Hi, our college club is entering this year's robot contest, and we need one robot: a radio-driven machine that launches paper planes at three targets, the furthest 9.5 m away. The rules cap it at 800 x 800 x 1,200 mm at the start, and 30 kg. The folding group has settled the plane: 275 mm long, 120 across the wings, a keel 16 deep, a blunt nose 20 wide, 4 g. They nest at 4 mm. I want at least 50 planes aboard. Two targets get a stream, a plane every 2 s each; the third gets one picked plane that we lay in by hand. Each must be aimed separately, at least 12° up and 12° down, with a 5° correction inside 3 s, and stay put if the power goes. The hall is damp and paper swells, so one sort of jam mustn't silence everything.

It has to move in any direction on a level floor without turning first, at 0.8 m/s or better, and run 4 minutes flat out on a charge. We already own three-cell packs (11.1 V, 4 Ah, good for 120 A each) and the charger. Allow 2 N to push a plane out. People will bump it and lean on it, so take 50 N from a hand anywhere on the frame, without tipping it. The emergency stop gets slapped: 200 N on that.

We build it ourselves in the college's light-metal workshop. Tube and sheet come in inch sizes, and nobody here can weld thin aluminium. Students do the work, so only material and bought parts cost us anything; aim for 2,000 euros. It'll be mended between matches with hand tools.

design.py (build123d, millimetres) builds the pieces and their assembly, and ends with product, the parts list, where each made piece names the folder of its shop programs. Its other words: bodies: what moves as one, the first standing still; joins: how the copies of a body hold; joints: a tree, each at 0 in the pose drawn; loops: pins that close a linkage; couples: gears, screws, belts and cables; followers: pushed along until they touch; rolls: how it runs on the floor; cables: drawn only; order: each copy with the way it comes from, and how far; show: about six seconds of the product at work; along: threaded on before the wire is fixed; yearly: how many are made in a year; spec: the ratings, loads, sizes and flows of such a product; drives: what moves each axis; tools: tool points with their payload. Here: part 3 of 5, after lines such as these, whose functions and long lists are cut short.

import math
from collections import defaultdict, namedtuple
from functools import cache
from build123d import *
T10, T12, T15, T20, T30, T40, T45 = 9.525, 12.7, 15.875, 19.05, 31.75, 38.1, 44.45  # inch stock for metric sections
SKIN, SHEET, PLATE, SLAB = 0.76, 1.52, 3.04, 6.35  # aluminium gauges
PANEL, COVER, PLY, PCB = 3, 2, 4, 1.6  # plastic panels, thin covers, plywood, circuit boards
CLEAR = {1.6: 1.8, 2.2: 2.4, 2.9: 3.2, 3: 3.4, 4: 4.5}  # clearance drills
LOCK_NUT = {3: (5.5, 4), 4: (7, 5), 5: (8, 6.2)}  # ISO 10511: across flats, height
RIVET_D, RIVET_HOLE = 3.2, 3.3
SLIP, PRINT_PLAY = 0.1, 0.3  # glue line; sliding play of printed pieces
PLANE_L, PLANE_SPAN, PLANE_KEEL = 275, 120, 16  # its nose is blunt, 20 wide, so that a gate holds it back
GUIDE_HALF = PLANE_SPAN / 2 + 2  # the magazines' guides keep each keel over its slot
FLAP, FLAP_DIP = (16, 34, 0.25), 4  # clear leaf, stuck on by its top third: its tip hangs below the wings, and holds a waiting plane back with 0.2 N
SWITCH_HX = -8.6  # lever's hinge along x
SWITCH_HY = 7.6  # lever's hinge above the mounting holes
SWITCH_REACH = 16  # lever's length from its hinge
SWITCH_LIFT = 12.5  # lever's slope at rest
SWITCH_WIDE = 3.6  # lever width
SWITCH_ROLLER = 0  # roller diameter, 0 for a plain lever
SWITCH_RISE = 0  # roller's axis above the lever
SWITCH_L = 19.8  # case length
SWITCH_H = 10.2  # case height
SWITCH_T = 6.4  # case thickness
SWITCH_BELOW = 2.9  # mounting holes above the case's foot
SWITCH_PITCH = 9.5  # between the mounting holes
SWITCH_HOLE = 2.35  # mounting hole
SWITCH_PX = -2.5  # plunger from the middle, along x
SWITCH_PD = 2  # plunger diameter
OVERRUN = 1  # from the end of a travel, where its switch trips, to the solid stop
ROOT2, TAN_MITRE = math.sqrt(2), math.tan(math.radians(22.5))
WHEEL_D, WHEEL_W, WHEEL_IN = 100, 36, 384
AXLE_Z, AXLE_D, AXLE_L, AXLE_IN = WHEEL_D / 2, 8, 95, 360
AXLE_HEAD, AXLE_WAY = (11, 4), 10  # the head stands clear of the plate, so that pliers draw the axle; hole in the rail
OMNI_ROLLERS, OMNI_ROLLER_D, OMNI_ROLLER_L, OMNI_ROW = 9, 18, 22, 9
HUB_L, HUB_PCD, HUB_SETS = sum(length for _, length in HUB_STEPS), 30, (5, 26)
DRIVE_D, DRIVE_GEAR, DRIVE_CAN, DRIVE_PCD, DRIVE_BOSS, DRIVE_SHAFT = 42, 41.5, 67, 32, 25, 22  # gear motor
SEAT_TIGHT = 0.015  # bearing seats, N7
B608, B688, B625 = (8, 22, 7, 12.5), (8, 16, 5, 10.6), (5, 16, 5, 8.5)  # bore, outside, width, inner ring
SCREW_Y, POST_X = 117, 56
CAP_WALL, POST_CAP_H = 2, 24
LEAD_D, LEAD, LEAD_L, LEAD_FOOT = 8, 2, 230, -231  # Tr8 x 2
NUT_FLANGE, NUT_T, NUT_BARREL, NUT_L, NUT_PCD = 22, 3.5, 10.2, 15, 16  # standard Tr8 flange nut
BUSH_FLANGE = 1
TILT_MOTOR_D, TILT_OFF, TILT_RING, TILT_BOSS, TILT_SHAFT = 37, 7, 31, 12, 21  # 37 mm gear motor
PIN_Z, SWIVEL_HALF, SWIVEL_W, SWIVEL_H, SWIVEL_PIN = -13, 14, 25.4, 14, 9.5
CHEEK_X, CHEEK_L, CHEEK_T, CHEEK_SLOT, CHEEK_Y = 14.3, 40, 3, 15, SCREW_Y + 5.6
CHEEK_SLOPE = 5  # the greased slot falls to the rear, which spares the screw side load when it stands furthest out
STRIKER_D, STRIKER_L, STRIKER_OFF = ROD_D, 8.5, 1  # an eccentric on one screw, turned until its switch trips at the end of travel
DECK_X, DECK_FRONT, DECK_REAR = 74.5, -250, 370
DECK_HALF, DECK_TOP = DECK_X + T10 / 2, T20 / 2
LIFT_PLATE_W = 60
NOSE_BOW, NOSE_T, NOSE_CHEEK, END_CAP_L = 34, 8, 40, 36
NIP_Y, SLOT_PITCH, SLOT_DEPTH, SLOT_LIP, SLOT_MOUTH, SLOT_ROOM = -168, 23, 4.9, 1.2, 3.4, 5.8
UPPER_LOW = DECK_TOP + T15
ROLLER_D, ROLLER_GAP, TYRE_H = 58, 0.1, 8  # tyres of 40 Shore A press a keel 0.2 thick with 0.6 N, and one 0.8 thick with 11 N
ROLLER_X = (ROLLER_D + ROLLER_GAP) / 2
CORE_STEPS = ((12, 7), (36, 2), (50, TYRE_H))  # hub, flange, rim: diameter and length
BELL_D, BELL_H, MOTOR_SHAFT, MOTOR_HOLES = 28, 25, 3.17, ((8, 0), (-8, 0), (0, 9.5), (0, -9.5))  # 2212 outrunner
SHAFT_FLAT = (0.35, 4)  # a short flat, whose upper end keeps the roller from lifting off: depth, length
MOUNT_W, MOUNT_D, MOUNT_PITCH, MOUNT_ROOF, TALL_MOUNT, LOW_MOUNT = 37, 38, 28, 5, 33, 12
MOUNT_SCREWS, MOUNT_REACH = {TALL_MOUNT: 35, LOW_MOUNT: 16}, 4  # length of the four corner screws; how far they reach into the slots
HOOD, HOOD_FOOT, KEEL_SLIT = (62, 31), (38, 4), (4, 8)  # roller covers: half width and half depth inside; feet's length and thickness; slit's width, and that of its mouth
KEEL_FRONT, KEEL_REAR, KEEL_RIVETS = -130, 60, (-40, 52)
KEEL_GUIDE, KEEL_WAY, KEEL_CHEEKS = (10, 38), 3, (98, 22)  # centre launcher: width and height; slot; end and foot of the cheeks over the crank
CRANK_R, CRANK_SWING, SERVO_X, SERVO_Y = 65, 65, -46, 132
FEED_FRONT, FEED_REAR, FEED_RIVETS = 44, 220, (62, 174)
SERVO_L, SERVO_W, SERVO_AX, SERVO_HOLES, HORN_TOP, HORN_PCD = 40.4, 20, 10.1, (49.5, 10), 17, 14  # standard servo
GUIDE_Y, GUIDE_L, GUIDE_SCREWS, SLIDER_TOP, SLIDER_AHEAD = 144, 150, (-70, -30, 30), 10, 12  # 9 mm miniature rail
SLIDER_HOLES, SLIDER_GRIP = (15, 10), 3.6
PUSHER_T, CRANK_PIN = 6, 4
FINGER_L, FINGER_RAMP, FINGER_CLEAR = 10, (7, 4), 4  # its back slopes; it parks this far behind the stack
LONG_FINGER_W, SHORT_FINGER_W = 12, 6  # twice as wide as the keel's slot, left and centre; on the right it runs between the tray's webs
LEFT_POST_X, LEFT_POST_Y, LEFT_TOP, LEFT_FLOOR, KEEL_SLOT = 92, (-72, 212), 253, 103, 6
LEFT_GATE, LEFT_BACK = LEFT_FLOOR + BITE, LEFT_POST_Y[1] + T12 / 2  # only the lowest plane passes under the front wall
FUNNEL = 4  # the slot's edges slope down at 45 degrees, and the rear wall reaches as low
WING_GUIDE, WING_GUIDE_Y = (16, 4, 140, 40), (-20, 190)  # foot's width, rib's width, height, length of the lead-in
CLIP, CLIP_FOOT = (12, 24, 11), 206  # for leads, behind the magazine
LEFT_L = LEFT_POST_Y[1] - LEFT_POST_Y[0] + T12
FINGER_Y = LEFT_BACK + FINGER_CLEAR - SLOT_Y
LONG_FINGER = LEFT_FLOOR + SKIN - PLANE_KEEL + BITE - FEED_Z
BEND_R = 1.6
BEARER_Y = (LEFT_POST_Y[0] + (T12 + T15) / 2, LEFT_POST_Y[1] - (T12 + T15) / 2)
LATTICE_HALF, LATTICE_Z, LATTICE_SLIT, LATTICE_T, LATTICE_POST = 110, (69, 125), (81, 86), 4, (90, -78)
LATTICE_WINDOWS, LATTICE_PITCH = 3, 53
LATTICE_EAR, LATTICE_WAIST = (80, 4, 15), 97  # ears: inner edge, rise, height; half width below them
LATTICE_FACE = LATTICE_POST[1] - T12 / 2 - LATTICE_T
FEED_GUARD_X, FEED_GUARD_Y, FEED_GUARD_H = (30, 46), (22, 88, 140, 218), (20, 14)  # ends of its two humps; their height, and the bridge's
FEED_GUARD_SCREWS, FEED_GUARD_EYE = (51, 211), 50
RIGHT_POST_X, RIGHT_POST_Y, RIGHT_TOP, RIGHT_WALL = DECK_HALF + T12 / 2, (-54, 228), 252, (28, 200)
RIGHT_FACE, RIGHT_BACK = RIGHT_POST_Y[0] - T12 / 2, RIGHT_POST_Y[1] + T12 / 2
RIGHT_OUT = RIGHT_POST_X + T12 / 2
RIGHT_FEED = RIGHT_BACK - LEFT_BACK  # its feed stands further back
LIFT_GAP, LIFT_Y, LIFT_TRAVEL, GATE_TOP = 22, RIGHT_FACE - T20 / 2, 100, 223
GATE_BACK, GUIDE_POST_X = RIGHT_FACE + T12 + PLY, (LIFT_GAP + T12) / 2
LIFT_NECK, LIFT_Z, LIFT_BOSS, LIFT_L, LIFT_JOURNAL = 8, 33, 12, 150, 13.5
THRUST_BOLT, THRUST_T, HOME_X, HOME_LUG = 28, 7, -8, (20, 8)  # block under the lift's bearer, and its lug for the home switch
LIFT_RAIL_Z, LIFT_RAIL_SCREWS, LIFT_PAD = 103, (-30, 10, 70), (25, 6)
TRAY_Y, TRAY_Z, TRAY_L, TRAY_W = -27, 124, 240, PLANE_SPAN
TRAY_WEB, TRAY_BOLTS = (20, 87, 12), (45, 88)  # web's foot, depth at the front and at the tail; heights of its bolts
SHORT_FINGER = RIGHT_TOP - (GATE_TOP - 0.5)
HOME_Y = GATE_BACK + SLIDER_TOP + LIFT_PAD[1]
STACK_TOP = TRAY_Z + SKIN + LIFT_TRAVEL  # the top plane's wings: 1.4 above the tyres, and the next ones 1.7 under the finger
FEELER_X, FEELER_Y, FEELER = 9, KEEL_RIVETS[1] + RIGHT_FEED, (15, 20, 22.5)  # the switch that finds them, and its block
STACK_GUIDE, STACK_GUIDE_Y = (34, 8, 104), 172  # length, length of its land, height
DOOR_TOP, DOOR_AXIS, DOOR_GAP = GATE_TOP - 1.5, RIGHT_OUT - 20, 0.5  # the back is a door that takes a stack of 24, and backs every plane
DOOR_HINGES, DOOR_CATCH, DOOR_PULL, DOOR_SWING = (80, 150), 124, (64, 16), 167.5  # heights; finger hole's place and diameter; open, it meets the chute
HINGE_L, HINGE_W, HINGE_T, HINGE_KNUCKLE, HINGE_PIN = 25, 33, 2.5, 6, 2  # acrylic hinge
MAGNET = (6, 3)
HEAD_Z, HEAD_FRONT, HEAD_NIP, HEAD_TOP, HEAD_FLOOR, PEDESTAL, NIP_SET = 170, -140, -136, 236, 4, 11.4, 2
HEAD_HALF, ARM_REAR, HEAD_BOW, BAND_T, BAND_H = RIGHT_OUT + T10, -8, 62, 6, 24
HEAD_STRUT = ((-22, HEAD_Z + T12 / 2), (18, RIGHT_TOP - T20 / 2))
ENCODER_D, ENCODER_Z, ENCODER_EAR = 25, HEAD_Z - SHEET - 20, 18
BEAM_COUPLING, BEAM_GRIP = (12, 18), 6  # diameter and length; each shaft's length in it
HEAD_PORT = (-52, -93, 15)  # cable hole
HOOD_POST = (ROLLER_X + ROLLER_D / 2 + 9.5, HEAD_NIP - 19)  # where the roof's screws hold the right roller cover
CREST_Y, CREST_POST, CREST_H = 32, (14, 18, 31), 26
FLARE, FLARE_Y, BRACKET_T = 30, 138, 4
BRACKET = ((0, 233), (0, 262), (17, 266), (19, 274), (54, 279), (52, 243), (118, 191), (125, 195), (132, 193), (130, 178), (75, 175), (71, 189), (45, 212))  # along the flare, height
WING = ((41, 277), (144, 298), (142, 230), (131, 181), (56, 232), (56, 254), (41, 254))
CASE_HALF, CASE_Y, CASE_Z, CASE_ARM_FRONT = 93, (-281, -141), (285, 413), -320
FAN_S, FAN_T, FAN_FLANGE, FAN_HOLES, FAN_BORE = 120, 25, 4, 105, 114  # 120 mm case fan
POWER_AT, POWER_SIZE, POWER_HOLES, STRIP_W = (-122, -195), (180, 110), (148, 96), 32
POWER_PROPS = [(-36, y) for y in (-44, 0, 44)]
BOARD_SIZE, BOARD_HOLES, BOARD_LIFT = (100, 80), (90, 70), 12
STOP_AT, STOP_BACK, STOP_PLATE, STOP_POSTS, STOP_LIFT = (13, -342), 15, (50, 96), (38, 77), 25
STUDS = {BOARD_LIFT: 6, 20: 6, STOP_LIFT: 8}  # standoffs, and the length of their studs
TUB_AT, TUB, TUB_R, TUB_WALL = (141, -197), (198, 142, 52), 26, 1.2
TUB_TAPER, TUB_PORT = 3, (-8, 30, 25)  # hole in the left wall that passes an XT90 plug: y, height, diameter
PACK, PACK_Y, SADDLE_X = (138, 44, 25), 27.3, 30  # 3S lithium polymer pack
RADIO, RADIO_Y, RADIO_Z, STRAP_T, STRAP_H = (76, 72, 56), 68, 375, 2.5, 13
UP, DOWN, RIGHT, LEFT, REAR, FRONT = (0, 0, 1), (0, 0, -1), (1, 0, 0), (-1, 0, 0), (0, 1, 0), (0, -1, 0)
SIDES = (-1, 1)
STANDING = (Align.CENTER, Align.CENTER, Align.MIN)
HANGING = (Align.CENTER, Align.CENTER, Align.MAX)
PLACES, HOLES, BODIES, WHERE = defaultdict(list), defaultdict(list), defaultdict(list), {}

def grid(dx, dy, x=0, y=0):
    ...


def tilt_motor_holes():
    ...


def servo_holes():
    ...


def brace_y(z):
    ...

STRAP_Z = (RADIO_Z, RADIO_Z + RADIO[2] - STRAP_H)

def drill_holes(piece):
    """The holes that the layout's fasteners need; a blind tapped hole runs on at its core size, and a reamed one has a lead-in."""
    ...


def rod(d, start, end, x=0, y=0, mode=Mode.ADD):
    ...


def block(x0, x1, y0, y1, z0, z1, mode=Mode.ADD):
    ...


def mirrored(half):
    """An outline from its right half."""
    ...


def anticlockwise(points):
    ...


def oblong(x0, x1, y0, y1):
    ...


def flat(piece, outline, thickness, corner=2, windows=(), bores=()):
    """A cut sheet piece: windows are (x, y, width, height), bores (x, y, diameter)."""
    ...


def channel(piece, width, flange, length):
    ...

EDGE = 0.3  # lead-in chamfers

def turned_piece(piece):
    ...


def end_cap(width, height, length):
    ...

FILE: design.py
def make_striker():
    with BuildPart() as part:
        rod(STRIKER_D, 0, STRIKER_L)
        drill_holes("Striker")
    return part.part


def make_screw_coupling():
    return turned_piece("Screw coupling")


def make_collar():
    return turned_piece("Collar")


def make_stop_collar():
    return turned_piece("Stop collar")


SWIVEL_RELIEF = 11.5  # clears the inner ring


def make_swivel_block():
    with BuildPart() as part:
        block(-SWIVEL_HALF, SWIVEL_HALF, -SWIVEL_W / 2, SWIVEL_W / 2, 0, SWIVEL_H)
        rod(B688[1] - SEAT_TIGHT, 0, B688[2], mode=Mode.SUBTRACT)  # seat of a 688 bearing
        chamfer(part.edges().filter_by(GeomType.CIRCLE).group_by(Axis.Z)[0], EDGE)
        rod(SWIVEL_RELIEF, 0, SWIVEL_H, mode=Mode.SUBTRACT)
        drill_holes("Swivel block")
    return part.part


CHEEK_SLOT_W = 5.1  # for a 5 mm shoulder screw
CHEEK_SLOT_Z = DECK_TOP - PIN_Z + (CHEEK_Y - SCREW_Y) * math.tan(math.radians(CHEEK_SLOPE))


def slotted_cheek(piece, side):
    with BuildPart() as part:
        with BuildSketch(Plane.YZ):
            Polygon((0, 0), (T20, 0), (T20, CHEEK_T), (CHEEK_T, CHEEK_T), (CHEEK_T, T30), (0, T30), align=None)
        extrude(amount=CHEEK_L / 2, both=True)
        with BuildSketch(Plane.XZ):
            with Locations((0, CHEEK_SLOT_Z)):
                SlotCenterToCenter(CHEEK_SLOT, CHEEK_SLOT_W, side * CHEEK_SLOPE)
        extrude(amount=-CHEEK_T, mode=Mode.SUBTRACT)
        drill_holes(piece)
    return part.part


def make_left_slotted_cheek():
    return slotted_cheek("Left slotted cheek", -1)


def make_right_slotted_cheek():
    return slotted_cheek("Right slotted cheek", 1)


# ---- Decks ----
def make_lift_plate():
    return flat("Lift plate", oblong(-DECK_HALF, DECK_HALF, -LIFT_PLATE_W / 2, LIFT_PLATE_W / 2), PLATE)


def make_rail_cap():
    return end_cap(T10, T20, END_CAP_L)


def make_upper_cap():
    return end_cap(T10, T15, END_CAP_L)


def make_nose_guard():
    outer, inner = DECK_HALF + 2.5, DECK_HALF - T10 - 2.5
    with BuildPart() as part:
        with BuildSketch():
            with BuildLine():
                ThreePointArc((-outer, -6), (0, -NOSE_BOW), (outer, -6))
                Polyline((outer, -6), (outer, NOSE_CHEEK), (inner, NOSE_CHEEK), (inner, -5))
                ThreePointArc((inner, -5), (0, NOSE_T - NOSE_BOW), (-inner, -5))
                Polyline((-inner, -5), (-inner, NOSE_CHEEK), (-outer, NOSE_CHEEK), (-outer, -6))
            make_face()
            with Locations(*[(s * DECK_X, NOSE_CHEEK / 2) for s in SIDES]):
                Rectangle(T10 + 2 * SLIP, NOSE_CHEEK, mode=Mode.SUBTRACT)  # forks for the rails' ends
        extrude(amount=T20)
    return part.part


def slot_profile():
    """Outline of a 15 series T-slot bar, whose slots take M3 nuts."""
    half = T15 / 2
    slot = [(SLOT_MOUTH / 2, half), (SLOT_MOUTH / 2, half - SLOT_LIP), (SLOT_ROOM / 2, half - SLOT_LIP), (SLOT_ROOM / 2, half - SLOT_LIP - 2.5), (SLOT_MOUTH / 2, half - SLOT_DEPTH)]
    side, outline = [(half, half), *mirrored(slot)], []
    for _ in range(4):
        outline += side
        side = [(-y, x) for x, y in side]
    return outline


SLOT_BAR_CORE = 2.5


def slot_bar(piece):
    with BuildPart() as part:
        with BuildSketch(Plane.YZ):
            Polygon(*slot_profile(), align=None)
            Circle(SLOT_BAR_CORE / 2, mode=Mode.SUBTRACT)
        extrude(amount=DECK_HALF, both=True)
        drill_holes(piece)
    return part.part


def make_slot_bar():
    return slot_bar("Slot bar")


def make_black_slot_bar():
    return slot_bar("Black slot bar")


def motor_block(piece, height):
    with BuildPart() as part:
        block(-MOUNT_W / 2, MOUNT_W / 2, -MOUNT_D / 2, MOUNT_D / 2, 0, height)
        fillet(part.edges().filter_by(Axis.Z), 1.5)
        if (seat := MOUNT_SCREWS[height] - MOUNT_REACH) < height:
            for x, y in grid(MOUNT_PITCH, SLOT_PITCH):
                rod(6.2, seat, height, x, y, Mode.SUBTRACT)
        for x, y in MOTOR_HOLES:
            rod(6.6, 0, height - MOUNT_ROOF, x, y, Mode.SUBTRACT)  # wells for the motor's screws
        rod(6, 0, height, mode=Mode.SUBTRACT)
        drill_holes(piece)
    return part.part


def make_tall_motor_block():
    return motor_block("Tall motor block", TALL_MOUNT)


def make_low_motor_block():
    return motor_block("Low motor block", LOW_MOUNT)


def make_roller_core():
    return turned_piece("Roller core")


def make_tyre():
    with BuildPart() as part:
        with BuildSketch():
            Circle(ROLLER_D / 2)
            Circle(CORE_STEPS[2][0] / 2 + 0.02, mode=Mode.SUBTRACT)
        extrude(amount=TYRE_H)
    return part.part


def roller_cover(piece, height):
    """Its top lies between tyres and wings, open only along the keel; its feet clear the heads of the upper rails' bolts."""
    (wide, deep), (long, thick), (slit, mouth), base = HOOD, HOOD_FOOT, KEEL_SLIT, height - T15
    tyres, low, edge = base + BELL_H + sum(length for _, length in CORE_STEPS), base + 8, deep + CAP_WALL
    top = tyres + 2.2
    with BuildPart() as part:
        with BuildSketch(Plane.YZ):
            Polygon((-edge, low), (edge, low), (edge, top - 2), (edge - 2, top), (-edge, top), align=None)  # the rear edge slopes, so that no nose catches on it
        extrude(amount=wide + CAP_WALL, both=True)
        block(-wide, wide, -deep, deep, low - 1, tyres + 0.7, Mode.SUBTRACT)
        for s in SIDES:
            block(s * wide, s * (wide + 4), -long / 2, long / 2, 0, low + 5)
            block(s * wide, s * DECK_HALF, -long / 2, long / 2, 0, thick)
            for k in SIDES:
                rod(7, 0, thick, s * DECK_X, k * SLOT_PITCH / 2, Mode.SUBTRACT)
        with BuildSketch(Plane.XY.offset(tyres - 15)):
            Polygon(*mirrored([(slit / 2, -edge - 1), (slit / 2, deep - 12), (mouth / 2, edge + 1)]), align=None)
        extrude(amount=20, mode=Mode.SUBTRACT)
        drill_holes(piece)
    return part.part


def make_left_roller_cover():
    return roller_cover("Left roller cover", TALL_MOUNT)


def make_centre_roller_cover():
    return roller_cover("Centre roller cover", LOW_MOUNT)


def make_spine_channel():
    return channel("Spine channel", T12, T12, KEEL_REAR - KEEL_FRONT)


def make_keel_guide():
    """The centre launcher's one plane is laid in by hand; its wings rest on top, level with the lattice's slit."""
    (wide, high), (end, foot) = KEEL_GUIDE, KEEL_CHEEKS
    floor, half = high - PLANE_KEEL - 1, KEEL_WAY / 2
    with BuildPart() as part:
        block(-wide / 2, wide / 2, KEEL_FRONT, KEEL_REAR, floor - 3, high)
        block(-wide / 2, wide / 2, KEEL_REAR, end, foot, high)
        for y in KEEL_RIVETS:
            block(-wide / 2, wide / 2, y - 7, y + 7, 0, floor)
        with BuildSketch(Plane.XZ.offset(-KEEL_FRONT)):
            Polygon(*mirrored([(half, floor), (half, high - 1), (half + 1, high)]), align=None)
        extrude(amount=KEEL_FRONT - end, mode=Mode.SUBTRACT)
        block(-wide / 2, wide / 2, LATTICE_FACE - 14, LATTICE_FACE + 1, high - FLAP_DIP - 1, high, Mode.SUBTRACT)  # the flap swings here
        drill_holes("Keel guide")
    return part.part


def make_cross_strip():
    return flat("Cross strip", oblong(-DECK_HALF, DECK_HALF, -8, 8), PLATE)


def make_gate_flap():
    wide, high, thick = FLAP
    return flat("Gate flap", oblong(-wide / 2, wide / 2, 0, high), thick)


def make_feed_guard():
    """Keeps the hand that lays in the centre's plane out of the crank and pusher; the servo's lead is tied to its eye."""
    (inner, outer), (nose, waist, hip, tail), (high, low) = FEED_GUARD_X, FEED_GUARD_Y, FEED_GUARD_H
    with BuildPart() as part:
        with BuildSketch(Plane.YZ.offset(inner)) as side:
            Polygon((nose, 0), (tail, 0), (tail, high), (hip + 8, high), (hip, low), (waist, low), (waist - 14, high), (nose + 22, high), (nose, low), align=None)
            fillet(side.vertices().filter_by(lambda vertex: vertex.Y > 0), 5)
            with Locations(((waist + hip) / 2, low / 2)):
                with GridLocations(13, 0, 4, 1):
                    Circle(3.5, mode=Mode.SUBTRACT)
        extrude(amount=outer - inner)
        for start, end in ((nose, waist), (hip, tail)):
            for z in (4, 9):
                block(outer - 1, outer, start + 4, end - 4, z, z + 2, Mode.SUBTRACT)  # ribbed flanks
        with BuildSketch(Plane.YZ.offset(outer - 4)):
            with Locations((FEED_GUARD_EYE, high + 2)):
                Circle(3.5)
                Circle(1.6, mode=Mode.SUBTRACT)
        extrude(amount=4)
        drill_holes("Feed guard")
    return part.part


# ---- Feed ----
def make_feed_plate():
    windows = [(SERVO_X, SERVO_Y + SERVO_AX - SERVO_L / 2, SERVO_W + 0.6, SERVO_L + 0.6), (39, 131, 48, 146), (-39, 182, 48, 44), (-39, 72, 48, 28)]
    notches = [(s * DECK_HALF, BEARER_Y[1], 16, 7) for s in SIDES]  # for the bearer's screw heads
    return flat("Feed plate", oblong(-DECK_HALF, DECK_HALF, FEED_FRONT, FEED_REAR), PLATE, 2, windows + notches)


def make_feed_crank():
    with BuildPart() as part:
        with BuildSketch():
            Circle(11)
            SlotCenterPoint((CRANK_R / 2, 0), (CRANK_R, 0), 12)
            Circle(3.2, mode=Mode.SUBTRACT)  # over the horn's screw
        extrude(amount=PLATE)
        drill_holes("Feed crank")
    return part.part

def pusher(piece, finger, wide):
    with BuildPart() as part:
        with BuildSketch() as face:
            Polygon(*mirrored([(27, -7), (27, 8), (13, 23), (wide / 2 + 3, FINGER_Y + FINGER_L)]), align=None)
            fillet(face.vertices(), 2)
            SlotCenterToCenter(42, CRANK_PIN + PRINT_PLAY, mode=Mode.SUBTRACT)
        extrude(amount=PUSHER_T)
        back, top = FINGER_Y + FINGER_L, finger - SLIDER_TOP
        with BuildSketch(Plane.YZ):
            Polygon((FINGER_Y, PUSHER_T), (back, PUSHER_T), (back, top - FINGER_RAMP[1]), (back - FINGER_RAMP[0], top), (FINGER_Y, top), align=None)
        extrude(amount=wide / 2, both=True)
        for x, y in grid(*SLIDER_HOLES, 0, SLIDER_AHEAD):
            rod(6.2, SLIDER_GRIP, PUSHER_T, x, y, Mode.SUBTRACT)
        drill_holes(piece)
    return part.part


def make_long_pusher():
    return pusher("Long pusher", LONG_FINGER, LONG_FINGER_W)


def make_short_pusher():
    return pusher("Short pusher", SHORT_FINGER, SHORT_FINGER_W)


# ---- Left magazine and centre lattice ----
LEFT_SHELF = LEFT_POST_X - T12 / 2 - KEEL_SLOT / 2


def make_magazine_side():
    brow, high = FUNNEL - LEFT_SHELF, LEFT_TOP - LEFT_FLOOR
    under = (brow + SKIN * TAN_MITRE, 0)
    with BuildPart() as part:
        with BuildSketch(Plane.XZ) as face:
            Polygon((0, 0), (0, high), (-SKIN, high), (-SKIN, SKIN), (brow, SKIN), (-LEFT_SHELF, SKIN - FUNNEL), (SKIN / ROOT2 - LEFT_SHELF, SKIN - FUNNEL - SKIN / ROOT2), under, align=None)
            for corner, radius in (((-SKIN, SKIN), BEND_R), ((0, 0), BEND_R + SKIN), (under, BEND_R), ((brow, SKIN), BEND_R + SKIN)):
                fillet(face.vertices().sort_by_distance((*corner, 0))[0], radius)
        extrude(amount=LEFT_L / 2, both=True)
        drill_holes("Magazine side")
    return part.part


def magazine_wall(piece, foot):
    return flat(piece, oblong(-LEFT_POST_X - T12 / 2, LEFT_POST_X + T12 / 2, foot - LEFT_GATE, LEFT_TOP - LEFT_GATE), SKIN, 1)


def make_magazine_end():
    return magazine_wall("Magazine end", LEFT_GATE)


def make_magazine_back():
    """Keeps the next plane from following the finger back."""
    return magazine_wall("Magazine back", LEFT_FLOOR - FUNNEL)


def make_wing_guide():
    (foot, rib, high, lead_in), reach = WING_GUIDE, LEFT_POST_X - T12 / 2 - SKIN - GUIDE_HALF
    with BuildPart() as part:
        block(0, CAP_WALL, -foot / 2, foot / 2, 0, high)
        with BuildSketch(Plane.XZ):
            Polygon((0, 0), (reach, 0), (reach, high - lead_in), (CAP_WALL, high), (0, high), align=None)
        extrude(amount=rib / 2, both=True)
    return part.part


def make_magazine_clip():
    wide, long, high = CLIP
    with BuildPart() as part:
        block(-wide / 2, wide / 2, 0, long, 0, high)
        fillet(part.edges().filter_by(Axis.Z).group_by(Axis.Y)[-1], 3)
        rod(6, 0, high, 0, long - 7, Mode.SUBTRACT)
        block(-wide / 2, 0, long - 8, long - 6, 0, high, Mode.SUBTRACT)
    return part.part


def make_corner_cap():
    with BuildPart() as part:
        with BuildSketch(Plane.XY.offset(-3)) as face:
            Polygon((-3, -3), (36, -3), (36, 4), (14, 14), (4, 36), (-3, 36), align=None)
            fillet(face.vertices(), 2)
        extrude(amount=16)
        block(-SLIP, 40, -SLIP, 40, 0, 16, Mode.SUBTRACT)
    return part.part


def make_lattice():
    (low, high), (slit_low, slit_high) = LATTICE_Z, LATTICE_SLIT
    ear, rise, deep = LATTICE_EAR
    with BuildPart() as part:
        with BuildSketch() as face:
            Polygon(*mirrored([(LATTICE_WAIST, low), (LATTICE_WAIST, high - deep), (LATTICE_HALF, high - deep), (LATTICE_HALF, high), (ear, high), (ear, high - rise)]), align=None)
            fillet(face.vertices(), 1.5)
            with Locations((0, (slit_low + slit_high) / 2)):
                Rectangle(2 * DECK_HALF - 4, slit_high - slit_low, mode=Mode.SUBTRACT)  # the wings pass here
            with Locations((0, low)):
                Rectangle(T12, 2 * (slit_high - low), mode=Mode.SUBTRACT)  # and the keel here
            with Locations((-LATTICE_PITCH / 2 - 3, slit_high + 19)):
                with GridLocations(LATTICE_PITCH, 0, LATTICE_WINDOWS, 1):
                    RectangleRounded(24, 19, 5, mode=Mode.SUBTRACT)
            with Locations((LATTICE_HALF - 36, slit_high + 19)):
                RectangleRounded(14, 19, 5, mode=Mode.SUBTRACT)
        extrude(amount=LATTICE_T)
        for k in range(LATTICE_WINDOWS):  # ribs that sweep down to the slit
            with BuildSketch(Plane.YZ.offset((k - 1) * LATTICE_PITCH - 12)):
                with BuildLine():
                    Polyline((high - rise - 1, LATTICE_T), (slit_high, LATTICE_T), (slit_high, LATTICE_T + 24), (slit_high + 2, LATTICE_T + 24))
                    RadiusArc((slit_high + 2, LATTICE_T + 24), (high - rise - 1, LATTICE_T), -90)
                make_face()
            extrude(amount=3)
        drill_holes("Lattice")
    return part.part


def make_lattice_foot():
    with BuildPart() as part:
        block(DECK_X - T10 / 2 - LATTICE_POST[0], 11, -14, 14, 0, T15)
        chamfer(part.edges().filter_by(Axis.Z).group_by(Axis.X)[-1], 3)
        block(-T12 / 2 - SLIP, T12 / 2 + SLIP, -T12 / 2 - SLIP, T12 / 2 + SLIP, 3, T15, Mode.SUBTRACT)
        drill_holes("Lattice foot")
    return part.part


# ---- Right magazine and head ----
def make_plywood_gate():
    return flat("Plywood gate", oblong(0, DECK_HALF - PANEL - LIFT_NECK / 2 - 3 * PRINT_PLAY, 0, GATE_TOP - UPPER_LOW), PLY, 0)


def make_smoked_side():
    """Cut back round the head's bolts, which clamp metal only."""
    (low, high), (y, z) = RIGHT_WALL, HEAD_STRUT[0]
    return flat("Smoked side", [(RIGHT_FACE, low), (RIGHT_BACK, low), (RIGHT_BACK, high), (y + 8, high), (y + 8, z - 8), (RIGHT_FACE, z - 8)], PANEL)


def make_smoked_back():
    return flat("Smoked back", oblong(DOOR_GAP - DOOR_AXIS, RIGHT_OUT, RIGHT_WALL[0], DOOR_TOP), PANEL, bores=[(DOOR_PULL[0], DOOR_CATCH, DOOR_PULL[1])])


def make_hinge_strip():
    return flat("Hinge strip", oblong(-RIGHT_OUT, -DOOR_GAP - DOOR_AXIS, *RIGHT_WALL), PANEL)


def make_stack_guide():
    (long, land, high), reach = STACK_GUIDE, DECK_HALF - PANEL - GUIDE_HALF
    with BuildPart() as part:
        with BuildSketch():
            outline = Polygon((0, 0), (reach, 0), (reach, land), (CAP_WALL, long), (0, long), align=None)
            offset(outline, -CAP_WALL, kind=Kind.INTERSECTION, mode=Mode.SUBTRACT)
        extrude(amount=high / 2, both=True)
    return part.part


def make_switch_block():
    wide, long, high = FEELER
    edge = FEED_FRONT + RIGHT_FEED - FEELER_Y - SLIP
    with BuildPart() as part:
        block(-wide, 0, -long / 2, long / 2, -high, 0)
        block(-wide, 0, -long / 2, edge, 0, COVER)  # lies against the feed plate's edge
        drill_holes("Switch block")
    return part.part


def make_thrust_block():
    (wide, thick), lug = HOME_LUG, HOME_Y - LIFT_Y
    with BuildPart() as part:
        block(-THRUST_BOLT - 6, THRUST_BOLT + 6, -11, 11, -THRUST_T, 0)
        fillet(part.edges().filter_by(Axis.Z), 3)
        block(HOME_X - wide / 2, HOME_X + wide / 2, 0, lug + thick, -THRUST_T, 0)
        block(HOME_X - wide / 2, HOME_X + wide / 2, lug, lug + thick, 0, LIFT_Z - OVERRUN - DECK_TOP)  # its top is the lower stop
        rod(B625[1] - SEAT_TIGHT, -B625[2], 0, mode=Mode.SUBTRACT)  # seat of a 625 bearing, bored to size
        chamfer(part.edges().filter_by(GeomType.CIRCLE).filter_by(lambda edge: edge.radius > 4).group_by(Axis.Z)[-1], EDGE)
        rod(12, -THRUST_T, 0, mode=Mode.SUBTRACT)
        drill_holes("Thrust block")
    return part.part


def make_lift_block():
    (high, thick), pad, half = LIFT_PAD, GATE_BACK + SLIDER_TOP - LIFT_Y, LIFT_NECK / 2
    with BuildPart() as part:
        block(-13, 13, -9, 9, 0, LIFT_BOSS)
        fillet(part.edges().filter_by(Axis.Z), 4)
        block(-half, half, 0, pad, 0, LIFT_BOSS)  # reaches through the gate
        block(-half, GUIDE_POST_X + 12, pad, pad + thick, 0, high)  # lies on the slider
        block(-half, half, pad, TRAY_Y + TRAY_WEB[0] - LIFT_Y, 0, TRAY_BOLTS[1] + 10 - LIFT_Z)  # stands between the tray's webs
        rod(NUT_BARREL + 0.4, 0, LIFT_BOSS, mode=Mode.SUBTRACT)
        with Locations(Plane.XZ.offset(-pad - SLIDER_GRIP)):
            with Locations(*grid(*SLIDER_HOLES, GUIDE_POST_X, high / 2)):
                Cylinder(3.1, thick, align=HANGING, mode=Mode.SUBTRACT)
        drill_holes("Lift block")
    return part.part


def tray_half(piece, side):
    """The wings lie on the two shelves, and the keel hangs between the webs."""
    inner, (foot, deep, tail) = LIFT_NECK / 2, TRAY_WEB
    with BuildPart() as part:
        with BuildSketch(Plane.XZ) as face:
            Polygon((inner, -deep), (inner + SKIN, -deep), (inner + SKIN, 0), (TRAY_W / 2, 0), (TRAY_W / 2, SKIN), (inner, SKIN), align=None)
            fillet(face.vertices().sort_by_distance((inner + SKIN, 0, 0))[0], BEND_R)
            fillet(face.vertices().sort_by_distance((inner, SKIN, 0))[0], BEND_R + SKIN)
        extrude(amount=-TRAY_L)
        with BuildSketch(Plane.YZ.offset(inner)):
            Polygon((foot, -deep), (TRAY_L, -deep), (TRAY_L, -tail), align=None)
        extrude(amount=SKIN, mode=Mode.SUBTRACT)
        if side < 0:
            mirror(about=Plane.YZ, mode=Mode.REPLACE)
        drill_holes(piece)
    return part.part


def make_left_tray_half():
    return tray_half("Left tray half", -1)


def make_right_tray_half():
    return tray_half("Right tray half", 1)


def make_lift_coupling():
    return turned_piece("Lift coupling")


def make_head_plate():
    outline = mirrored([(52, HEAD_NIP - 18), (66, HEAD_FRONT), (HEAD_HALF, HEAD_FRONT), (HEAD_HALF, RIGHT_FACE - PRINT_PLAY)])
    slots = [(ROLLER_X + NIP_SET / 2, HEAD_NIP + y, NIP_SET + 4, CLEAR[3]) for _, y in MOTOR_HOLES[2:]]
    return flat("Head plate", outline, SHEET, windows=slots, bores=[(0, LIFT_Y, 4.2), (-ROLLER_X, HEAD_NIP, 6), (*HEAD_PORT[:2], HEAD_PORT[2] + 3)])


def make_head_housing():
    inner, outer, rear, top = ROLLER_X + ROLLER_D / 2 + 5, RIGHT_OUT, LIFT_Y - 8, HEAD_TOP - HEAD_Z
    waist, wide = HEAD_HALF - 0.5, HEAD_HALF + BAND_T
    tower = ((inner, 0), (outer, 0), (outer, T12 + 1), (waist, T12 + T10 + 1), (waist, BAND_H + 1), (wide, BAND_H + BAND_T + 2), (wide, top - 3), (wide - 3, top), (inner, top))
    with BuildPart() as part:
        with BuildSketch():
            with BuildLine():
                nose = HEAD_FRONT - 0.5
                ThreePointArc((2 - HEAD_HALF, nose), (0, HEAD_FRONT - HEAD_BOW + BAND_T + 1), (HEAD_HALF - 2, nose))
                Polyline((HEAD_HALF - 2, nose), (outer, nose), (outer, rear), (-outer, rear), (-outer, nose), (2 - HEAD_HALF, nose))
            make_face()
        extrude(amount=HEAD_FLOOR)
        for s in SIDES:
            with BuildSketch(Plane.XZ.offset(-rear)):  # side towers, which lean out over the arms
                Polygon(*anticlockwise([(s * x, z) for x, z in tower]), align=None)
            extrude(amount=rear - HEAD_FRONT - 1)
            block(s * T12, s * inner, rear - 3, rear, 0, GATE_TOP - HEAD_Z - 2)  # back wall, open for the keel
            for x in (inner + 9, inner + 22):
                rod(8, BAND_H, top, s * x, HEAD_FRONT + 1, Mode.SUBTRACT)  # flutes
            rod(48, 0, PEDESTAL, s * ROLLER_X, HEAD_NIP)
        for s in SIDES:
            rod(9, 0, PEDESTAL, s * ROLLER_X + NIP_SET / 2 * (s > 0), HEAD_NIP, Mode.SUBTRACT)
            rod(7.2, 0, 6, s * ENCODER_EAR - ROLLER_X, HEAD_NIP, Mode.SUBTRACT)  # over the nuts of the encoder's posts
        with BuildSketch():
            with Locations(*[(ROLLER_X + NIP_SET / 2, HEAD_NIP + y) for _, y in MOTOR_HOLES[2:]]):
                SlotCenterToCenter(NIP_SET + 0.6, CLEAR[3])
        extrude(amount=PEDESTAL, mode=Mode.SUBTRACT)
        rod(HEAD_PORT[2], 0, HEAD_FLOOR, *HEAD_PORT[:2], Mode.SUBTRACT)
        drill_holes("Head housing")
    return part.part


def make_head_guard():
    outer, rear = HEAD_HALF + BAND_T, RIGHT_FACE - 14
    with BuildPart() as part:
        with BuildSketch() as face:
            with BuildLine():
                ThreePointArc((-outer, HEAD_FRONT - 4), (0, HEAD_FRONT - HEAD_BOW), (outer, HEAD_FRONT - 4))
                Polyline((outer, HEAD_FRONT - 4), (outer, rear), (HEAD_HALF, rear), (HEAD_HALF, HEAD_FRONT))
                ThreePointArc((HEAD_HALF, HEAD_FRONT), (0, HEAD_FRONT - HEAD_BOW + BAND_T), (-HEAD_HALF, HEAD_FRONT))
                Polyline((-HEAD_HALF, HEAD_FRONT), (-HEAD_HALF, rear), (-outer, rear), (-outer, HEAD_FRONT - 4))
            make_face()
        extrude(amount=BAND_H)
        with Locations(*[Plane(hole.at, z_dir=-hole.way) for hole in HOLES["Head guard"]]):
            Cylinder(3.2, BAND_T, align=STANDING, mode=Mode.SUBTRACT)  # the screws' heads are sunk
        drill_holes("Head guard")
    return part.part


def make_right_roller_cover():
    """Closes the front between the housing's floor and the roof, but for the plane's slit."""
    inner, front, high = ROLLER_X + ROLLER_D / 2 + 5, HEAD_NIP - 38, HEAD_TOP - HEAD_Z - HEAD_FLOOR
    outer, wings, slit = inner + CAP_WALL, STACK_TOP - HEAD_Z - HEAD_FLOOR, KEEL_SLIT[0] / 2
    with BuildPart() as part:
        block(-outer, outer, front, front + CAP_WALL, 0, wings - 0.75)
        block(-outer, outer, front, HEAD_NIP - 30 - PRINT_PLAY, wings + 5.25, high)  # up to the roof's edge
        for s in SIDES:
            block(s * inner, s * outer, front, HEAD_FRONT + 1 - PRINT_PLAY, 0, high)
            block(s * inner, s * (inner + 9), HOOD_POST[1] - 5, HOOD_POST[1] + 5, 0, high)
        block(-slit, slit, front - 1, front + CAP_WALL + 1, wings - PLANE_KEEL - 2, wings, Mode.SUBTRACT)
        drill_holes("Right roller cover")
    return part.part


def make_head_cover():
    return flat("Head cover", oblong(-RIGHT_OUT + 2, RIGHT_OUT - 2, HEAD_NIP - 30, RIGHT_FACE - T10 - 2), COVER, 1)


def make_crest_post():
    wide, deep, high = CREST_POST
    with BuildPart() as part:
        Box(wide, deep, high, align=STANDING)
        fillet(part.edges().filter_by(Axis.X).group_by(Axis.Z)[-1], 6)
        block(-wide / 2, 3.5 - wide / 2, -COVER / 2 - SLIP, COVER / 2 + SLIP, 0, high, Mode.SUBTRACT)  # slit for the panel
        drill_holes("Crest post")
    return part.part


def make_crest_panel():
    half = DECK_X - CREST_POST[0] / 2 + 3.4
    return flat("Crest panel", oblong(-half, half, 0, CREST_H), COVER, 0)


def make_encoder_plate():
    with BuildPart() as part:
        with BuildSketch():
            SlotCenterToCenter(2 * ENCODER_EAR - 14, 28)
            Circle(4, mode=Mode.SUBTRACT)
        extrude(amount=COVER)
        drill_holes("Encoder plate")
    return part.part


def chute_bracket(piece, side):
    along, lean = 44, math.radians(FLARE)
    with BuildPart() as part:
        with BuildSketch():
            Polygon(*anticlockwise(BRACKET), align=None)
        extrude(amount=BRACKET_T)
        with BuildSketch(Plane.XZ.offset(-RIGHT_TOP)):  # the wedge that lies on the top rail
            Polygon((SLIP, 0), (along * math.cos(lean) + SLIP, -along * math.sin(lean)), (along / math.cos(lean), 0), align=None)
        extrude(amount=T20 - 0.5, dir=FRONT)
        if side < 0:
            mirror(about=Plane.XY, mode=Mode.REPLACE)
        drill_holes(piece)
    return part.part


def make_right_chute_bracket():
    return chute_bracket("Right chute bracket", 1)


def make_left_chute_bracket():
    return chute_bracket("Left chute bracket", -1)


def make_chute_wing():
    return flat("Chute wing", WING, SHEET)


# ---- Case, boards and boxes ----
CASE_IN, CASE_DEEP, CASE_RISE = CASE_HALF - PANEL, (CASE_Y[1] - CASE_Y[0]) / 2, (CASE_Z[1] - CASE_Z[0]) / 2
CASE_PORT, CASE_DRAIN, CASE_VENT = (54, 6, 18), (42, 18, 14, 36), (58, 30, 24)  # cable ways in sides, floor and back


def make_case_floor():
    x, *slot = CASE_DRAIN
    return flat("Case floor", oblong(-CASE_IN, CASE_IN, PANEL - CASE_DEEP, CASE_DEEP - PANEL), PANEL, 0, [(s * x, *slot) for s in SIDES])


def make_case_front():
    return flat("Case front", oblong(-CASE_IN, CASE_IN, -CASE_RISE, CASE_RISE - PANEL), PANEL, 0, bores=[(0, 0, FAN_BORE)])


def make_case_back():
    x, z, d = CASE_VENT
    slots = [(s * x, -14 * k, 44, 7) for s in SIDES for k in range(4)]  # air outlets
    return flat("Case back", oblong(-CASE_IN, CASE_IN, -CASE_RISE, CASE_RISE - PANEL), PANEL, 0, slots, [(s * x, z, d) for s in SIDES])


def make_case_side():
    return flat("Case side", oblong(-CASE_DEEP, CASE_DEEP, -CASE_RISE, CASE_RISE - PANEL), PANEL, 0, bores=[CASE_PORT])


def make_case_lid():
    return flat("Case lid", oblong(-CASE_HALF - 1, CASE_HALF + 1, -CASE_DEEP - 1, CASE_DEEP + 1), PANEL, 1)


def make_lid_cleat():
    return flat("Lid cleat", oblong(-6, 6, -15, 15), 8, 0)


def circuit_board(size, spots):
    with BuildPart() as part:
        with BuildSketch():
            Rectangle(*size)
            with Locations(*spots):
                Circle(1.6, mode=Mode.SUBTRACT)
        extrude(amount=PCB)
    return part.part


def make_power_board():
    return circuit_board(POWER_SIZE, grid(*POWER_HOLES) + POWER_PROPS)


def make_control_board():
    return circuit_board(BOARD_SIZE, grid(*BOARD_HOLES))


def make_driver_board():
    return circuit_board(BOARD_SIZE, grid(*BOARD_HOLES))


def make_terminal_cover():
    return flat("Terminal cover", oblong(-STRIP_W / 2, STRIP_W / 2, -POWER_SIZE[1] / 2, POWER_SIZE[1] / 2), COVER)


def make_stop_plate():
    return flat("Stop plate", oblong(-STOP_PLATE[0] / 2, STOP_PLATE[0] / 2, -STOP_PLATE[1] / 2, STOP_PLATE[1] / 2), PLATE, 3, bores=[(0, STOP_BACK, 22.3)])  # 22 mm pilot device


def make_pack_saddle():
    """Lies over one end of both packs."""
    end, half = PACK[0] / 2 + PRINT_PLAY, PACK_Y + PACK[1] / 2 + PRINT_PLAY
    with BuildPart() as part:
        block(SADDLE_X - 8, end + CAP_WALL, -half - CAP_WALL, half + CAP_WALL, 0, 10)
        fillet(part.edges().filter_by(Axis.Z).group_by(Axis.X)[-1], CAP_WALL)
        block(0, end, -half, half, COVER, 10, Mode.SUBTRACT)
        rod(10, COVER, COVER + PACK[2] - 1, SADDLE_X)  # keeps the packs off the post
        rod(7, COVER, COVER + PACK[2], SADDLE_X, mode=Mode.SUBTRACT)
        drill_holes("Pack saddle")
    return part.part


def make_lid_plate():
    return flat("Lid plate", oblong(-84, 84, -70, 70), COVER, 1)


HARNESS_AT = (-22, 18)


def make_receiver_box():
    wide, deep, high = RADIO
    with BuildPart() as part:
        with BuildSketch():
            RectangleRounded(wide, deep, 2)
        extrude(amount=high)
        with BuildSketch(Plane.XY.offset(CAP_WALL)):
            Rectangle(wide - 2 * CAP_WALL, deep - 2 * CAP_WALL)
            with GridLocations(wide - 8, deep - 8, 2, 2):
                Rectangle(7, 7, mode=Mode.SUBTRACT)  # bosses for the lid's screws
        extrude(amount=high, mode=Mode.SUBTRACT)
        rod(16, 0, CAP_WALL, *HARNESS_AT, Mode.SUBTRACT)
        drill_holes("Receiver box")
    return part.part


def strap(piece, z):
    wide, deep = RADIO[0] + 2 * SLIP, RADIO[1] + 2 * SLIP
    lean = math.atan2(brace_y(1) - brace_y(0), 1)
    face = [brace_y(z + h) - RADIO_Y - T15 / 2 / math.cos(lean) - PRINT_PLAY for h in (0, STRAP_H)]
    with BuildPart() as part:
        with BuildSketch():
            RectangleRounded(wide + 2 * STRAP_T, deep + 2 * STRAP_T, 2 + STRAP_T)
            RectangleRounded(wide, deep, 2, mode=Mode.SUBTRACT)
        extrude(amount=STRAP_H)
        with BuildSketch(Plane.YZ.offset(-wide / 2 - 0.5)):  # the tongue that lies on the brace's front
            Polygon((face[0] - 3, 0), (face[0], 0), (face[1], STRAP_H), (face[1] - 3, STRAP_H), align=None)
        extrude(amount=-T15 - STRAP_T)
        drill_holes(piece)
    return part.part


def make_lower_strap():
    return strap("Lower strap", STRAP_Z[0])


def make_upper_strap():
    return strap("Upper strap", STRAP_Z[1])


def make_receiver_lid():
    return flat("Receiver lid", oblong(-RADIO[0] / 2, RADIO[0] / 2, -RADIO[1] / 2, RADIO[1] / 2), COVER)


# ---- Standard parts ----
BUTTON_HEADS = {3: (5.7, 1.65, 2), 4: (7.6, 2.2, 2.5)}  # ISO 7380: diameter, height, key
CAP_HEADS = {1.6: (3, 1.6, 1.5), 3: (5.5, 3, 2.5), 4: (7, 4, 3)}  # ISO 4762
PAN_HEADS = {2.2: (4.2, 1.8), 2.9: (5.5, 2.4), 3: (5.6, 2.4), 4: (8, 3.1)}  # tapping screws and ISO 7045


def hex_socket(key, top, depth):
    with BuildSketch(Plane.XY.offset(top)) as socket:
        RegularPolygon(key / 2, 6, major_radius=False)
    extrude(socket.sketch, amount=-depth, mode=Mode.SUBTRACT)


def domed(head, height, shank):
    with BuildPart() as part:
        with BuildSketch(Plane.XZ):
            Polygon((0, height), *shank, (head / 2, 0), (head / 2, height / 3), (head / 3.6, height), align=None)
        revolve(axis=Axis.Z)
    return part.part


def make_screw(d, length):
    head, height, key = BUTTON_HEADS[d]
    shape = domed(head, height, [(0, -length), (d / 2 - 0.35, -length), (d / 2, 0.35 - length), (d / 2, 0)])
    with BuildPart() as part:
        add(shape)
        hex_socket(key, height, height * 0.6)
    return part.part


def make_pan_screw(d, length, pointed=False):
    head, height = PAN_HEADS[d]
    tip, lead = (0.25, 0.8 * d) if pointed else (d / 2 - 0.35, 0.35)
    shape = domed(head, height, [(0, -length), (tip, -length), (d / 2, lead - length), (d / 2, 0)])
    with BuildPart() as part:
        add(shape)
        block(-head / 4, head / 4, -0.3, 0.3, height / 2, height, Mode.SUBTRACT)
        block(-0.3, 0.3, -head / 4, head / 4, height / 2, height, Mode.SUBTRACT)
    return part.part


def make_cap_screw(d, length):
    head, height, key = CAP_HEADS[d]
    with BuildPart() as part:
        rod(head, 0, height)
        rod(d, -length, 0)
        hex_socket(key, height, height * 0.55)
    return part.part


def make_set_screw(d, length):
    with BuildPart() as part:
        rod(d, -length, 0)
        chamfer(part.edges().group_by(Axis.Z)[0], 0.12 * d)
        hex_socket(d / 2, 0, 1.9)
    return part.part


def make_shoulder_screw(d, length, head, height, thread, reach):
    with BuildPart() as part:
        rod(head, length, length + height)
        chamfer(part.edges().group_by(Axis.Z)[-1], 0.5)
        rod(d - 0.03, 0, length)
        rod(thread, -reach, 0)
        hex_socket(d / 2, length + height, height * 0.55)
    return part.part


def make_nut(d, ring=True):
    flats, height = LOCK_NUT[d]
    with BuildPart() as part:
        with BuildSketch():
            RegularPolygon(flats / 2, 6, major_radius=False)
        extrude(amount=0.8 * d)
        if ring:
            rod(flats - 0.4, 0, height)
        rod(d, 0, height, mode=Mode.SUBTRACT)
    return part.part


def make_journal_nut():
    """Its chamfered face bears on a bearing's inner ring only."""
    flats, _ = LOCK_NUT[B625[0]]
    nut = make_nut(B625[0])
    with BuildPart() as part:
        add(nut)
        Cone(flats / 2, flats / 2 + 12, 7, align=STANDING, mode=Mode.INTERSECT)
    return part.part


def make_rivet(grip):
    """As set, with its blind end swollen and the mandrel broken off in the head."""
    r = RIVET_D / 2
    shape = domed(6.7, 1.3, [(0, -grip - RIVET_D), (r, -grip - RIVET_D), (2.3, -grip - 1.2), (2.3, -grip), (r, -grip), (r, 0)])
    with BuildPart() as part:
        add(shape)
        rod(2, 0.4, 1.3, mode=Mode.SUBTRACT)
    return part.part


def make_standoff(length):
    with BuildPart() as part:
        with BuildSketch():
            RegularPolygon(2.75, 6, major_radius=False)
        extrude(amount=length)
        rod(3, -STUDS[length], 0)
        rod(3, length - 6, length, mode=Mode.SUBTRACT)
    return part.part


def make_sleeve(outside, bore, length):
    with BuildPart() as part:
        rod(outside, 0, length)
        rod(bore, 0, length, mode=Mode.SUBTRACT)
    return part.part


def make_pin(d, length):
    with BuildPart() as part:
        rod(d, 0, length)
        chamfer(part.edges().filter_by(GeomType.CIRCLE), d / 10)
    return part.part


def make_axle():
    with BuildPart() as part:
        rod(AXLE_D, 0, AXLE_L)
        rod(AXLE_HEAD[0], AXLE_L, AXLE_L + AXLE_HEAD[1])
        ends = part.edges().filter_by(GeomType.CIRCLE).group_by(Axis.Z)
        chamfer(ends[0] + ends[-1], 0.8)
    return part.part


def make_lift_screw():
    with BuildPart() as part:
        rod(LEAD_D, 0, LIFT_L)
        rod(B625[0], -LIFT_JOURNAL, 0)
        ends = part.edges().filter_by(GeomType.CIRCLE).group_by(Axis.Z)
        chamfer(ends[0] + ends[-1], 0.5)
    return part.part


def make_magnet():
    with BuildPart() as part:
        rod(MAGNET[0], 0, MAGNET[1])
    return part.part


GROMMET_BORE, GROMMET_FLANGE, GROMMET_LIP = 19, 30, 2


def make_grommet():
    with BuildPart() as part:
        for start in (0, -TUB_WALL - GROMMET_LIP):
            rod(GROMMET_FLANGE, start, start + GROMMET_LIP)
        fillet(part.edges().filter_by(GeomType.CIRCLE), 0.8)
        rod(TUB_PORT[2], -TUB_WALL, 0)
        rod(GROMMET_BORE, -TUB_WALL - GROMMET_LIP, GROMMET_LIP, mode=Mode.SUBTRACT)
    return part.part


def make_hinge_leaf(side):
    """The fixed leaf, toward -x, has the outer knuckles and the pin."""
    r, third = HINGE_KNUCKLE / 2, HINGE_L / 3
    with BuildPart() as part:
        block(side * (r + 0.2), side * HINGE_W / 2, -HINGE_L / 2, HINGE_L / 2, 0, HINGE_T)
        for y in (0,) if side > 0 else (-third, third):
            wide = third - 0.2 * (side > 0)
            block(0, side * (r + 0.2), y - wide / 2, y + wide / 2, 0, HINGE_T)
            with Locations(Location((0, y, r), (90, 0, 0))):
                Cylinder(r, wide)
        with Locations(Location((0, 0, r), (90, 0, 0))):
            Cylinder(HINGE_PIN / 2 + 0.03 * (side > 0), HINGE_L, mode=Mode.SUBTRACT if side > 0 else Mode.ADD)
    return part.part


def make_encoder_coupling():
    d, length = BEAM_COUPLING
    with BuildPart() as part:
        rod(d, 0, length)
        rod(3.2, 0, length, mode=Mode.SUBTRACT)
        rod(4, 0, length - BEAM_GRIP - 0.2, mode=Mode.SUBTRACT)
        for k in range(4):  # slits, which let it bend and stretch
            with Locations(Rot(0, 0, (0, 180, 90, 270)[k])):
                block(-d / 2, d / 3, -d / 2, d / 2, BEAM_GRIP + 0.6 + 1.4 * k, BEAM_GRIP + 1 + 1.4 * k, Mode.SUBTRACT)
        drill_holes("Encoder coupling")
    return part.part


def make_outer_ring(bearing):
    return make_sleeve(bearing[1], bearing[3] + 0.2, bearing[2])


def make_inner_ring(bearing):
    return make_sleeve(bearing[3], bearing[0], bearing[2])


def make_bush(bore, length, flange):
    with BuildPart() as part:
        rod(flange, 0, BUSH_FLANGE)
        rod(bore + 2, BUSH_FLANGE - length, 0)
        rod(bore + 0.03, -length, BUSH_FLANGE, mode=Mode.SUBTRACT)
    return part.part


def make_lead_nut():
    with BuildPart() as part:
        rod(NUT_FLANGE, -NUT_T, 0)
        rod(NUT_BARREL, -NUT_T - 1.5, NUT_L - NUT_T - 1.5)
        Cylinder(LEAD_D / 2 + 0.05, 2 * NUT_L, mode=Mode.SUBTRACT)
        with PolarLocations(NUT_PCD / 2, 4):
            Cylinder(1.75, 2 * NUT_T, mode=Mode.SUBTRACT)
    return part.part


# ---- Bought units ----
OMNI_RING = (WHEEL_D - OMNI_ROLLER_D) / 2


def make_omni_wheel():
    with BuildPart() as part:
        rod(56, -WHEEL_W / 2, WHEEL_W / 2)
        for s in SIDES:
            with BuildSketch(Plane.XY.offset(s * OMNI_ROW - 6.5)):
                Circle(WHEEL_D / 2 - 3)
                with PolarLocations(OMNI_RING + 2, OMNI_ROLLERS, 90 + 90 * s):
                    Rectangle(OMNI_ROLLER_D + 5, OMNI_ROLLER_L + 0.6, mode=Mode.SUBTRACT)  # a pocket for each roller
            extrude(amount=13)
            with Locations((0, 0, s * OMNI_ROW)):
                Torus(OMNI_RING + 1, 1.7, mode=Mode.SUBTRACT)
        rod(AXLE_D, -WHEEL_W / 2, WHEEL_W / 2, mode=Mode.SUBTRACT)
        for x, y in grid(HUB_PCD / ROOT2, HUB_PCD / ROOT2):
            rod(4, -WHEEL_W / 2, 10 - WHEEL_W / 2, x, y, Mode.SUBTRACT)
    return part.part


def make_omni_wheel_rollers():
    half = OMNI_ROLLER_L / 2
    end = math.sqrt((WHEEL_D / 2) ** 2 - half**2) - OMNI_RING
    with BuildPart() as barrel:
        with BuildSketch():
            with BuildLine():
                ThreePointArc((end, -half), (OMNI_ROLLER_D / 2, 0), (end, half))
                Polyline((end, half), (0, half), (0, -half), (end, -half))
            make_face()
        revolve(axis=Axis.Y)
    with BuildPart() as part:
        Torus(OMNI_RING + 1, 1.5)
        with PolarLocations(OMNI_RING, OMNI_ROLLERS):
            add(barrel.part)
    return part.part


def make_wheel_motor():
    end = -DRIVE_GEAR - DRIVE_CAN
    with BuildPart() as part:
        rod(DRIVE_D, -DRIVE_GEAR, 0)
        rod(DRIVE_D - 0.4, end, -DRIVE_GEAR)
        fillet(part.edges().group_by(Axis.Z)[0], 1.2)
        rod(30, end - 12, end)  # encoder
        rod(DRIVE_BOSS - 0.1, 0, 2.5)
        rod(AXLE_D + 0.2, -8, 2.5, mode=Mode.SUBTRACT)
        for x, y in grid(DRIVE_PCD / ROOT2, DRIVE_PCD / ROOT2):
            rod(4, -8, 0, x, y, Mode.SUBTRACT)
    return part.part


def make_flatted_shaft(d, start, end, flat_at, flat_from, angle=0):
    with BuildPart() as part:
        rod(d, start, end)
        with Locations(Rot(0, 0, angle)):
            block(flat_at, d, -d, d, flat_from, end, Mode.SUBTRACT)
    return part.part


def make_tilt_motor():
    with BuildPart() as part:
        rod(TILT_MOTOR_D, -22, 0, 0, -TILT_OFF)
        rod(34.5, -53, -22, 0, -TILT_OFF)
        fillet(part.edges().group_by(Axis.Z)[0], 2)
        rod(30, -63, -53, 0, -TILT_OFF)  # encoder
        for s in SIDES:
            block(s * 11 - 0.25, s * 11 + 0.25, -TILT_OFF - 1.5, 1.5 - TILT_OFF, -68, -63)  # terminals
        rod(TILT_BOSS - 0.05, 0, 6)
        rod(6.1, -6, 6, mode=Mode.SUBTRACT)
        for x, y in tilt_motor_holes():
            rod(3, -5, 0, x, y, Mode.SUBTRACT)
    return part.part


def make_lift_motor():
    with BuildPart() as part:
        block(-6, 6, -5, 5, 0, 9)
        with BuildSketch(Plane.XY.offset(9)):
            Circle(6)
            Rectangle(12, 10, mode=Mode.INTERSECT)
        extrude(amount=15)
        rod(10, 24, 29)  # encoder
        rod(4, -0.7, 0)
        rod(3.1, -0.7, 4, mode=Mode.SUBTRACT)
        for s in SIDES:
            rod(1.6, 0, 2.2, s * 4.5, 0, Mode.SUBTRACT)
    return part.part


def make_outrunner_stator():
    with BuildPart() as part:
        rod(25.6, 0, 3.5)
        rod(20, 3.5, BELL_H - 3)
        with Locations((0, 0, 13)):
            Cylinder(11, 12)
            with PolarLocations(10, 12):
                Box(5, 1, 18, mode=Mode.SUBTRACT)  # between the twelve coils
        rod(MOTOR_SHAFT + 0.1, 0, BELL_H, mode=Mode.SUBTRACT)
        for x, y in MOTOR_HOLES:
            rod(3, 0, 4, x, y, Mode.SUBTRACT)
    return part.part


def make_outrunner_bell(tail=0):
    with BuildPart() as part:
        rod(BELL_D, 5, BELL_H - 1)
        chamfer(part.edges().group_by(Axis.Z)[-1], 2.5)
        rod(22.5, 5, BELL_H - 2.6, mode=Mode.SUBTRACT)
        with Locations((0, 0, BELL_H - 2)):
            with PolarLocations(8.5, 6):
                Cylinder(2.2, 4, mode=Mode.SUBTRACT)  # air holes
        rod(9, BELL_H - 2, BELL_H)
        rod(MOTOR_SHAFT, -tail, BELL_H + 14)
        (deep, long), middle = SHAFT_FLAT, BELL_H + CORE_STEPS[0][1] / 2
        block(MOTOR_SHAFT / 2 - deep, MOTOR_SHAFT, -2, 2, middle - long / 2, middle + long / 2, Mode.SUBTRACT)
    return part.part


def make_encoder():
    with BuildPart() as part:
        rod(ENCODER_D, -25, 0)
        chamfer(part.edges().group_by(Axis.Z)[0], 1)
        rod(4.1, -5, 0, mode=Mode.SUBTRACT)
        for s in SIDES:
            rod(3, -5, 0, 0, s * 9, Mode.SUBTRACT)
    return part.part


def make_servo():
    middle = SERVO_AX - SERVO_L / 2
    with BuildPart() as part:
        block(SERVO_AX - SERVO_L, SERVO_AX, -SERVO_W / 2, SERVO_W / 2, -26.7, 10)
        block(middle - 27.25, middle + 27.25, -SERVO_W / 2, SERVO_W / 2, 0, 2.5)
        fillet(part.edges().filter_by(Axis.Z).filter_by(lambda edge: edge.length > 5), 1)
        rod(13, 10, 11.6)
        rod(6.1, 8, 11.6, mode=Mode.SUBTRACT)
        for x, y in servo_holes():
            rod(4.2, 0, 2.5, x, y, Mode.SUBTRACT)
    return part.part


def make_servo_horn():
    with BuildPart() as part:
        rod(5.9, 8, 12)
        rod(9, 11.8, HORN_TOP)
        rod(20, HORN_TOP - 3, HORN_TOP)
        rod(5.4, HORN_TOP, HORN_TOP + 2)  # the horn's screw
        for s in SIDES:
            rod(3, HORN_TOP - 3, HORN_TOP, s * HORN_PCD / 2, 0, Mode.SUBTRACT)
    return part.part

def make_guide_rail():
    with BuildPart() as part:
        block(-4.5, 4.5, -GUIDE_L / 2, GUIDE_L / 2, 0, 6.5)
        for s in SIDES:
            block(s * 3.7, s * 4.5, -GUIDE_L / 2, GUIDE_L / 2, 3.8, 5.4, Mode.SUBTRACT)  # ball tracks
        for y in range(5 - GUIDE_L // 2, GUIDE_L // 2, 20):
            rod(6, 3, 6.5, 0, y, Mode.SUBTRACT)
            rod(3.5, 0, 3, 0, y, Mode.SUBTRACT)
    return part.part


def make_guide_slider():
    with BuildPart() as part:
        block(-10, 10, -14.5, 14.5, 2, SLIDER_TOP)
        block(-4.55, 4.55, -14.5, 14.5, 2, 6.55, Mode.SUBTRACT)
        for s in SIDES:
            block(s * 3.75, s * 4.6, -14.5, 14.5, 3.85, 5.35)
        for x, y in grid(*SLIDER_HOLES):
            rod(3, SLIDER_TOP - 3, SLIDER_TOP, x, y, Mode.SUBTRACT)
    return part.part


def make_switch_case():
    top = SWITCH_H - SWITCH_BELOW
    with BuildPart() as case:
        with Locations((0, top - SWITCH_H / 2, SWITCH_T / 2)):
            Box(SWITCH_L, SWITCH_H, SWITCH_T)
        chamfer(case.edges().filter_by(Axis.Z), 0.4)
        with Locations((-SWITCH_PITCH / 2, 0, SWITCH_T / 2), (SWITCH_PITCH / 2, 0, SWITCH_T / 2)):
            Cylinder(SWITCH_HOLE / 2, SWITCH_T, mode=Mode.SUBTRACT)
        with Locations((SWITCH_PX, top - 1.4, SWITCH_T / 2)):
            Box(SWITCH_PD + 0.9, 2.8, SWITCH_PD + 0.1, mode=Mode.SUBTRACT)  # the plunger's guide
        with Locations((SWITCH_HX, SWITCH_HY, SWITCH_T / 2)):
            Cylinder(0.65, SWITCH_WIDE + 0.2, mode=Mode.SUBTRACT)  # groove for the lever's hinge
        with BuildSketch(Plane.XY.offset(SWITCH_T - 1.2)):
            with Locations((0, top - SWITCH_H / 2)):
                Rectangle(SWITCH_L, SWITCH_H)
                Rectangle(SWITCH_L - 0.4, SWITCH_H - 0.4, mode=Mode.SUBTRACT)
        extrude(amount=0.15, mode=Mode.SUBTRACT)  # joint of case and cover
    return case.part


def make_switch_lever():
    under = (SWITCH_PX - SWITCH_HX) * math.tan(math.radians(SWITCH_LIFT)) + SWITCH_HY  # the lever's height over the plunger
    foot = SWITCH_H - SWITCH_BELOW - 1
    with BuildPart() as lever:
        with Locations(Location((SWITCH_HX, SWITCH_HY, SWITCH_T / 2), (0, 0, SWITCH_LIFT))):
            Cylinder(0.6, SWITCH_WIDE)  # rolled end, the hinge
            with Locations((SWITCH_REACH / 2, 0, 0)):
                Box(SWITCH_REACH, 0.3, SWITCH_WIDE)
            if SWITCH_ROLLER:
                with Locations((SWITCH_REACH, SWITCH_RISE / 2 + 0.3, SWITCH_WIDE / 2 - 0.15), (SWITCH_REACH, SWITCH_RISE / 2 + 0.3, 0.15 - SWITCH_WIDE / 2)):
                    Box(2, SWITCH_RISE + 0.9, 0.3)  # ears
                with Locations((SWITCH_REACH, SWITCH_RISE, 0)):
                    Cylinder(SWITCH_ROLLER / 2, SWITCH_WIDE - 0.6)
                    Cylinder(0.6, SWITCH_WIDE + 0.4)
        with Locations(Location((SWITCH_PX, (under - 0.1 + foot) / 2, SWITCH_T / 2), (90, 0, 0))):
            Cylinder(SWITCH_PD / 2, under - 0.1 - foot)  # the plunger, which follows the lever
    return lever.part
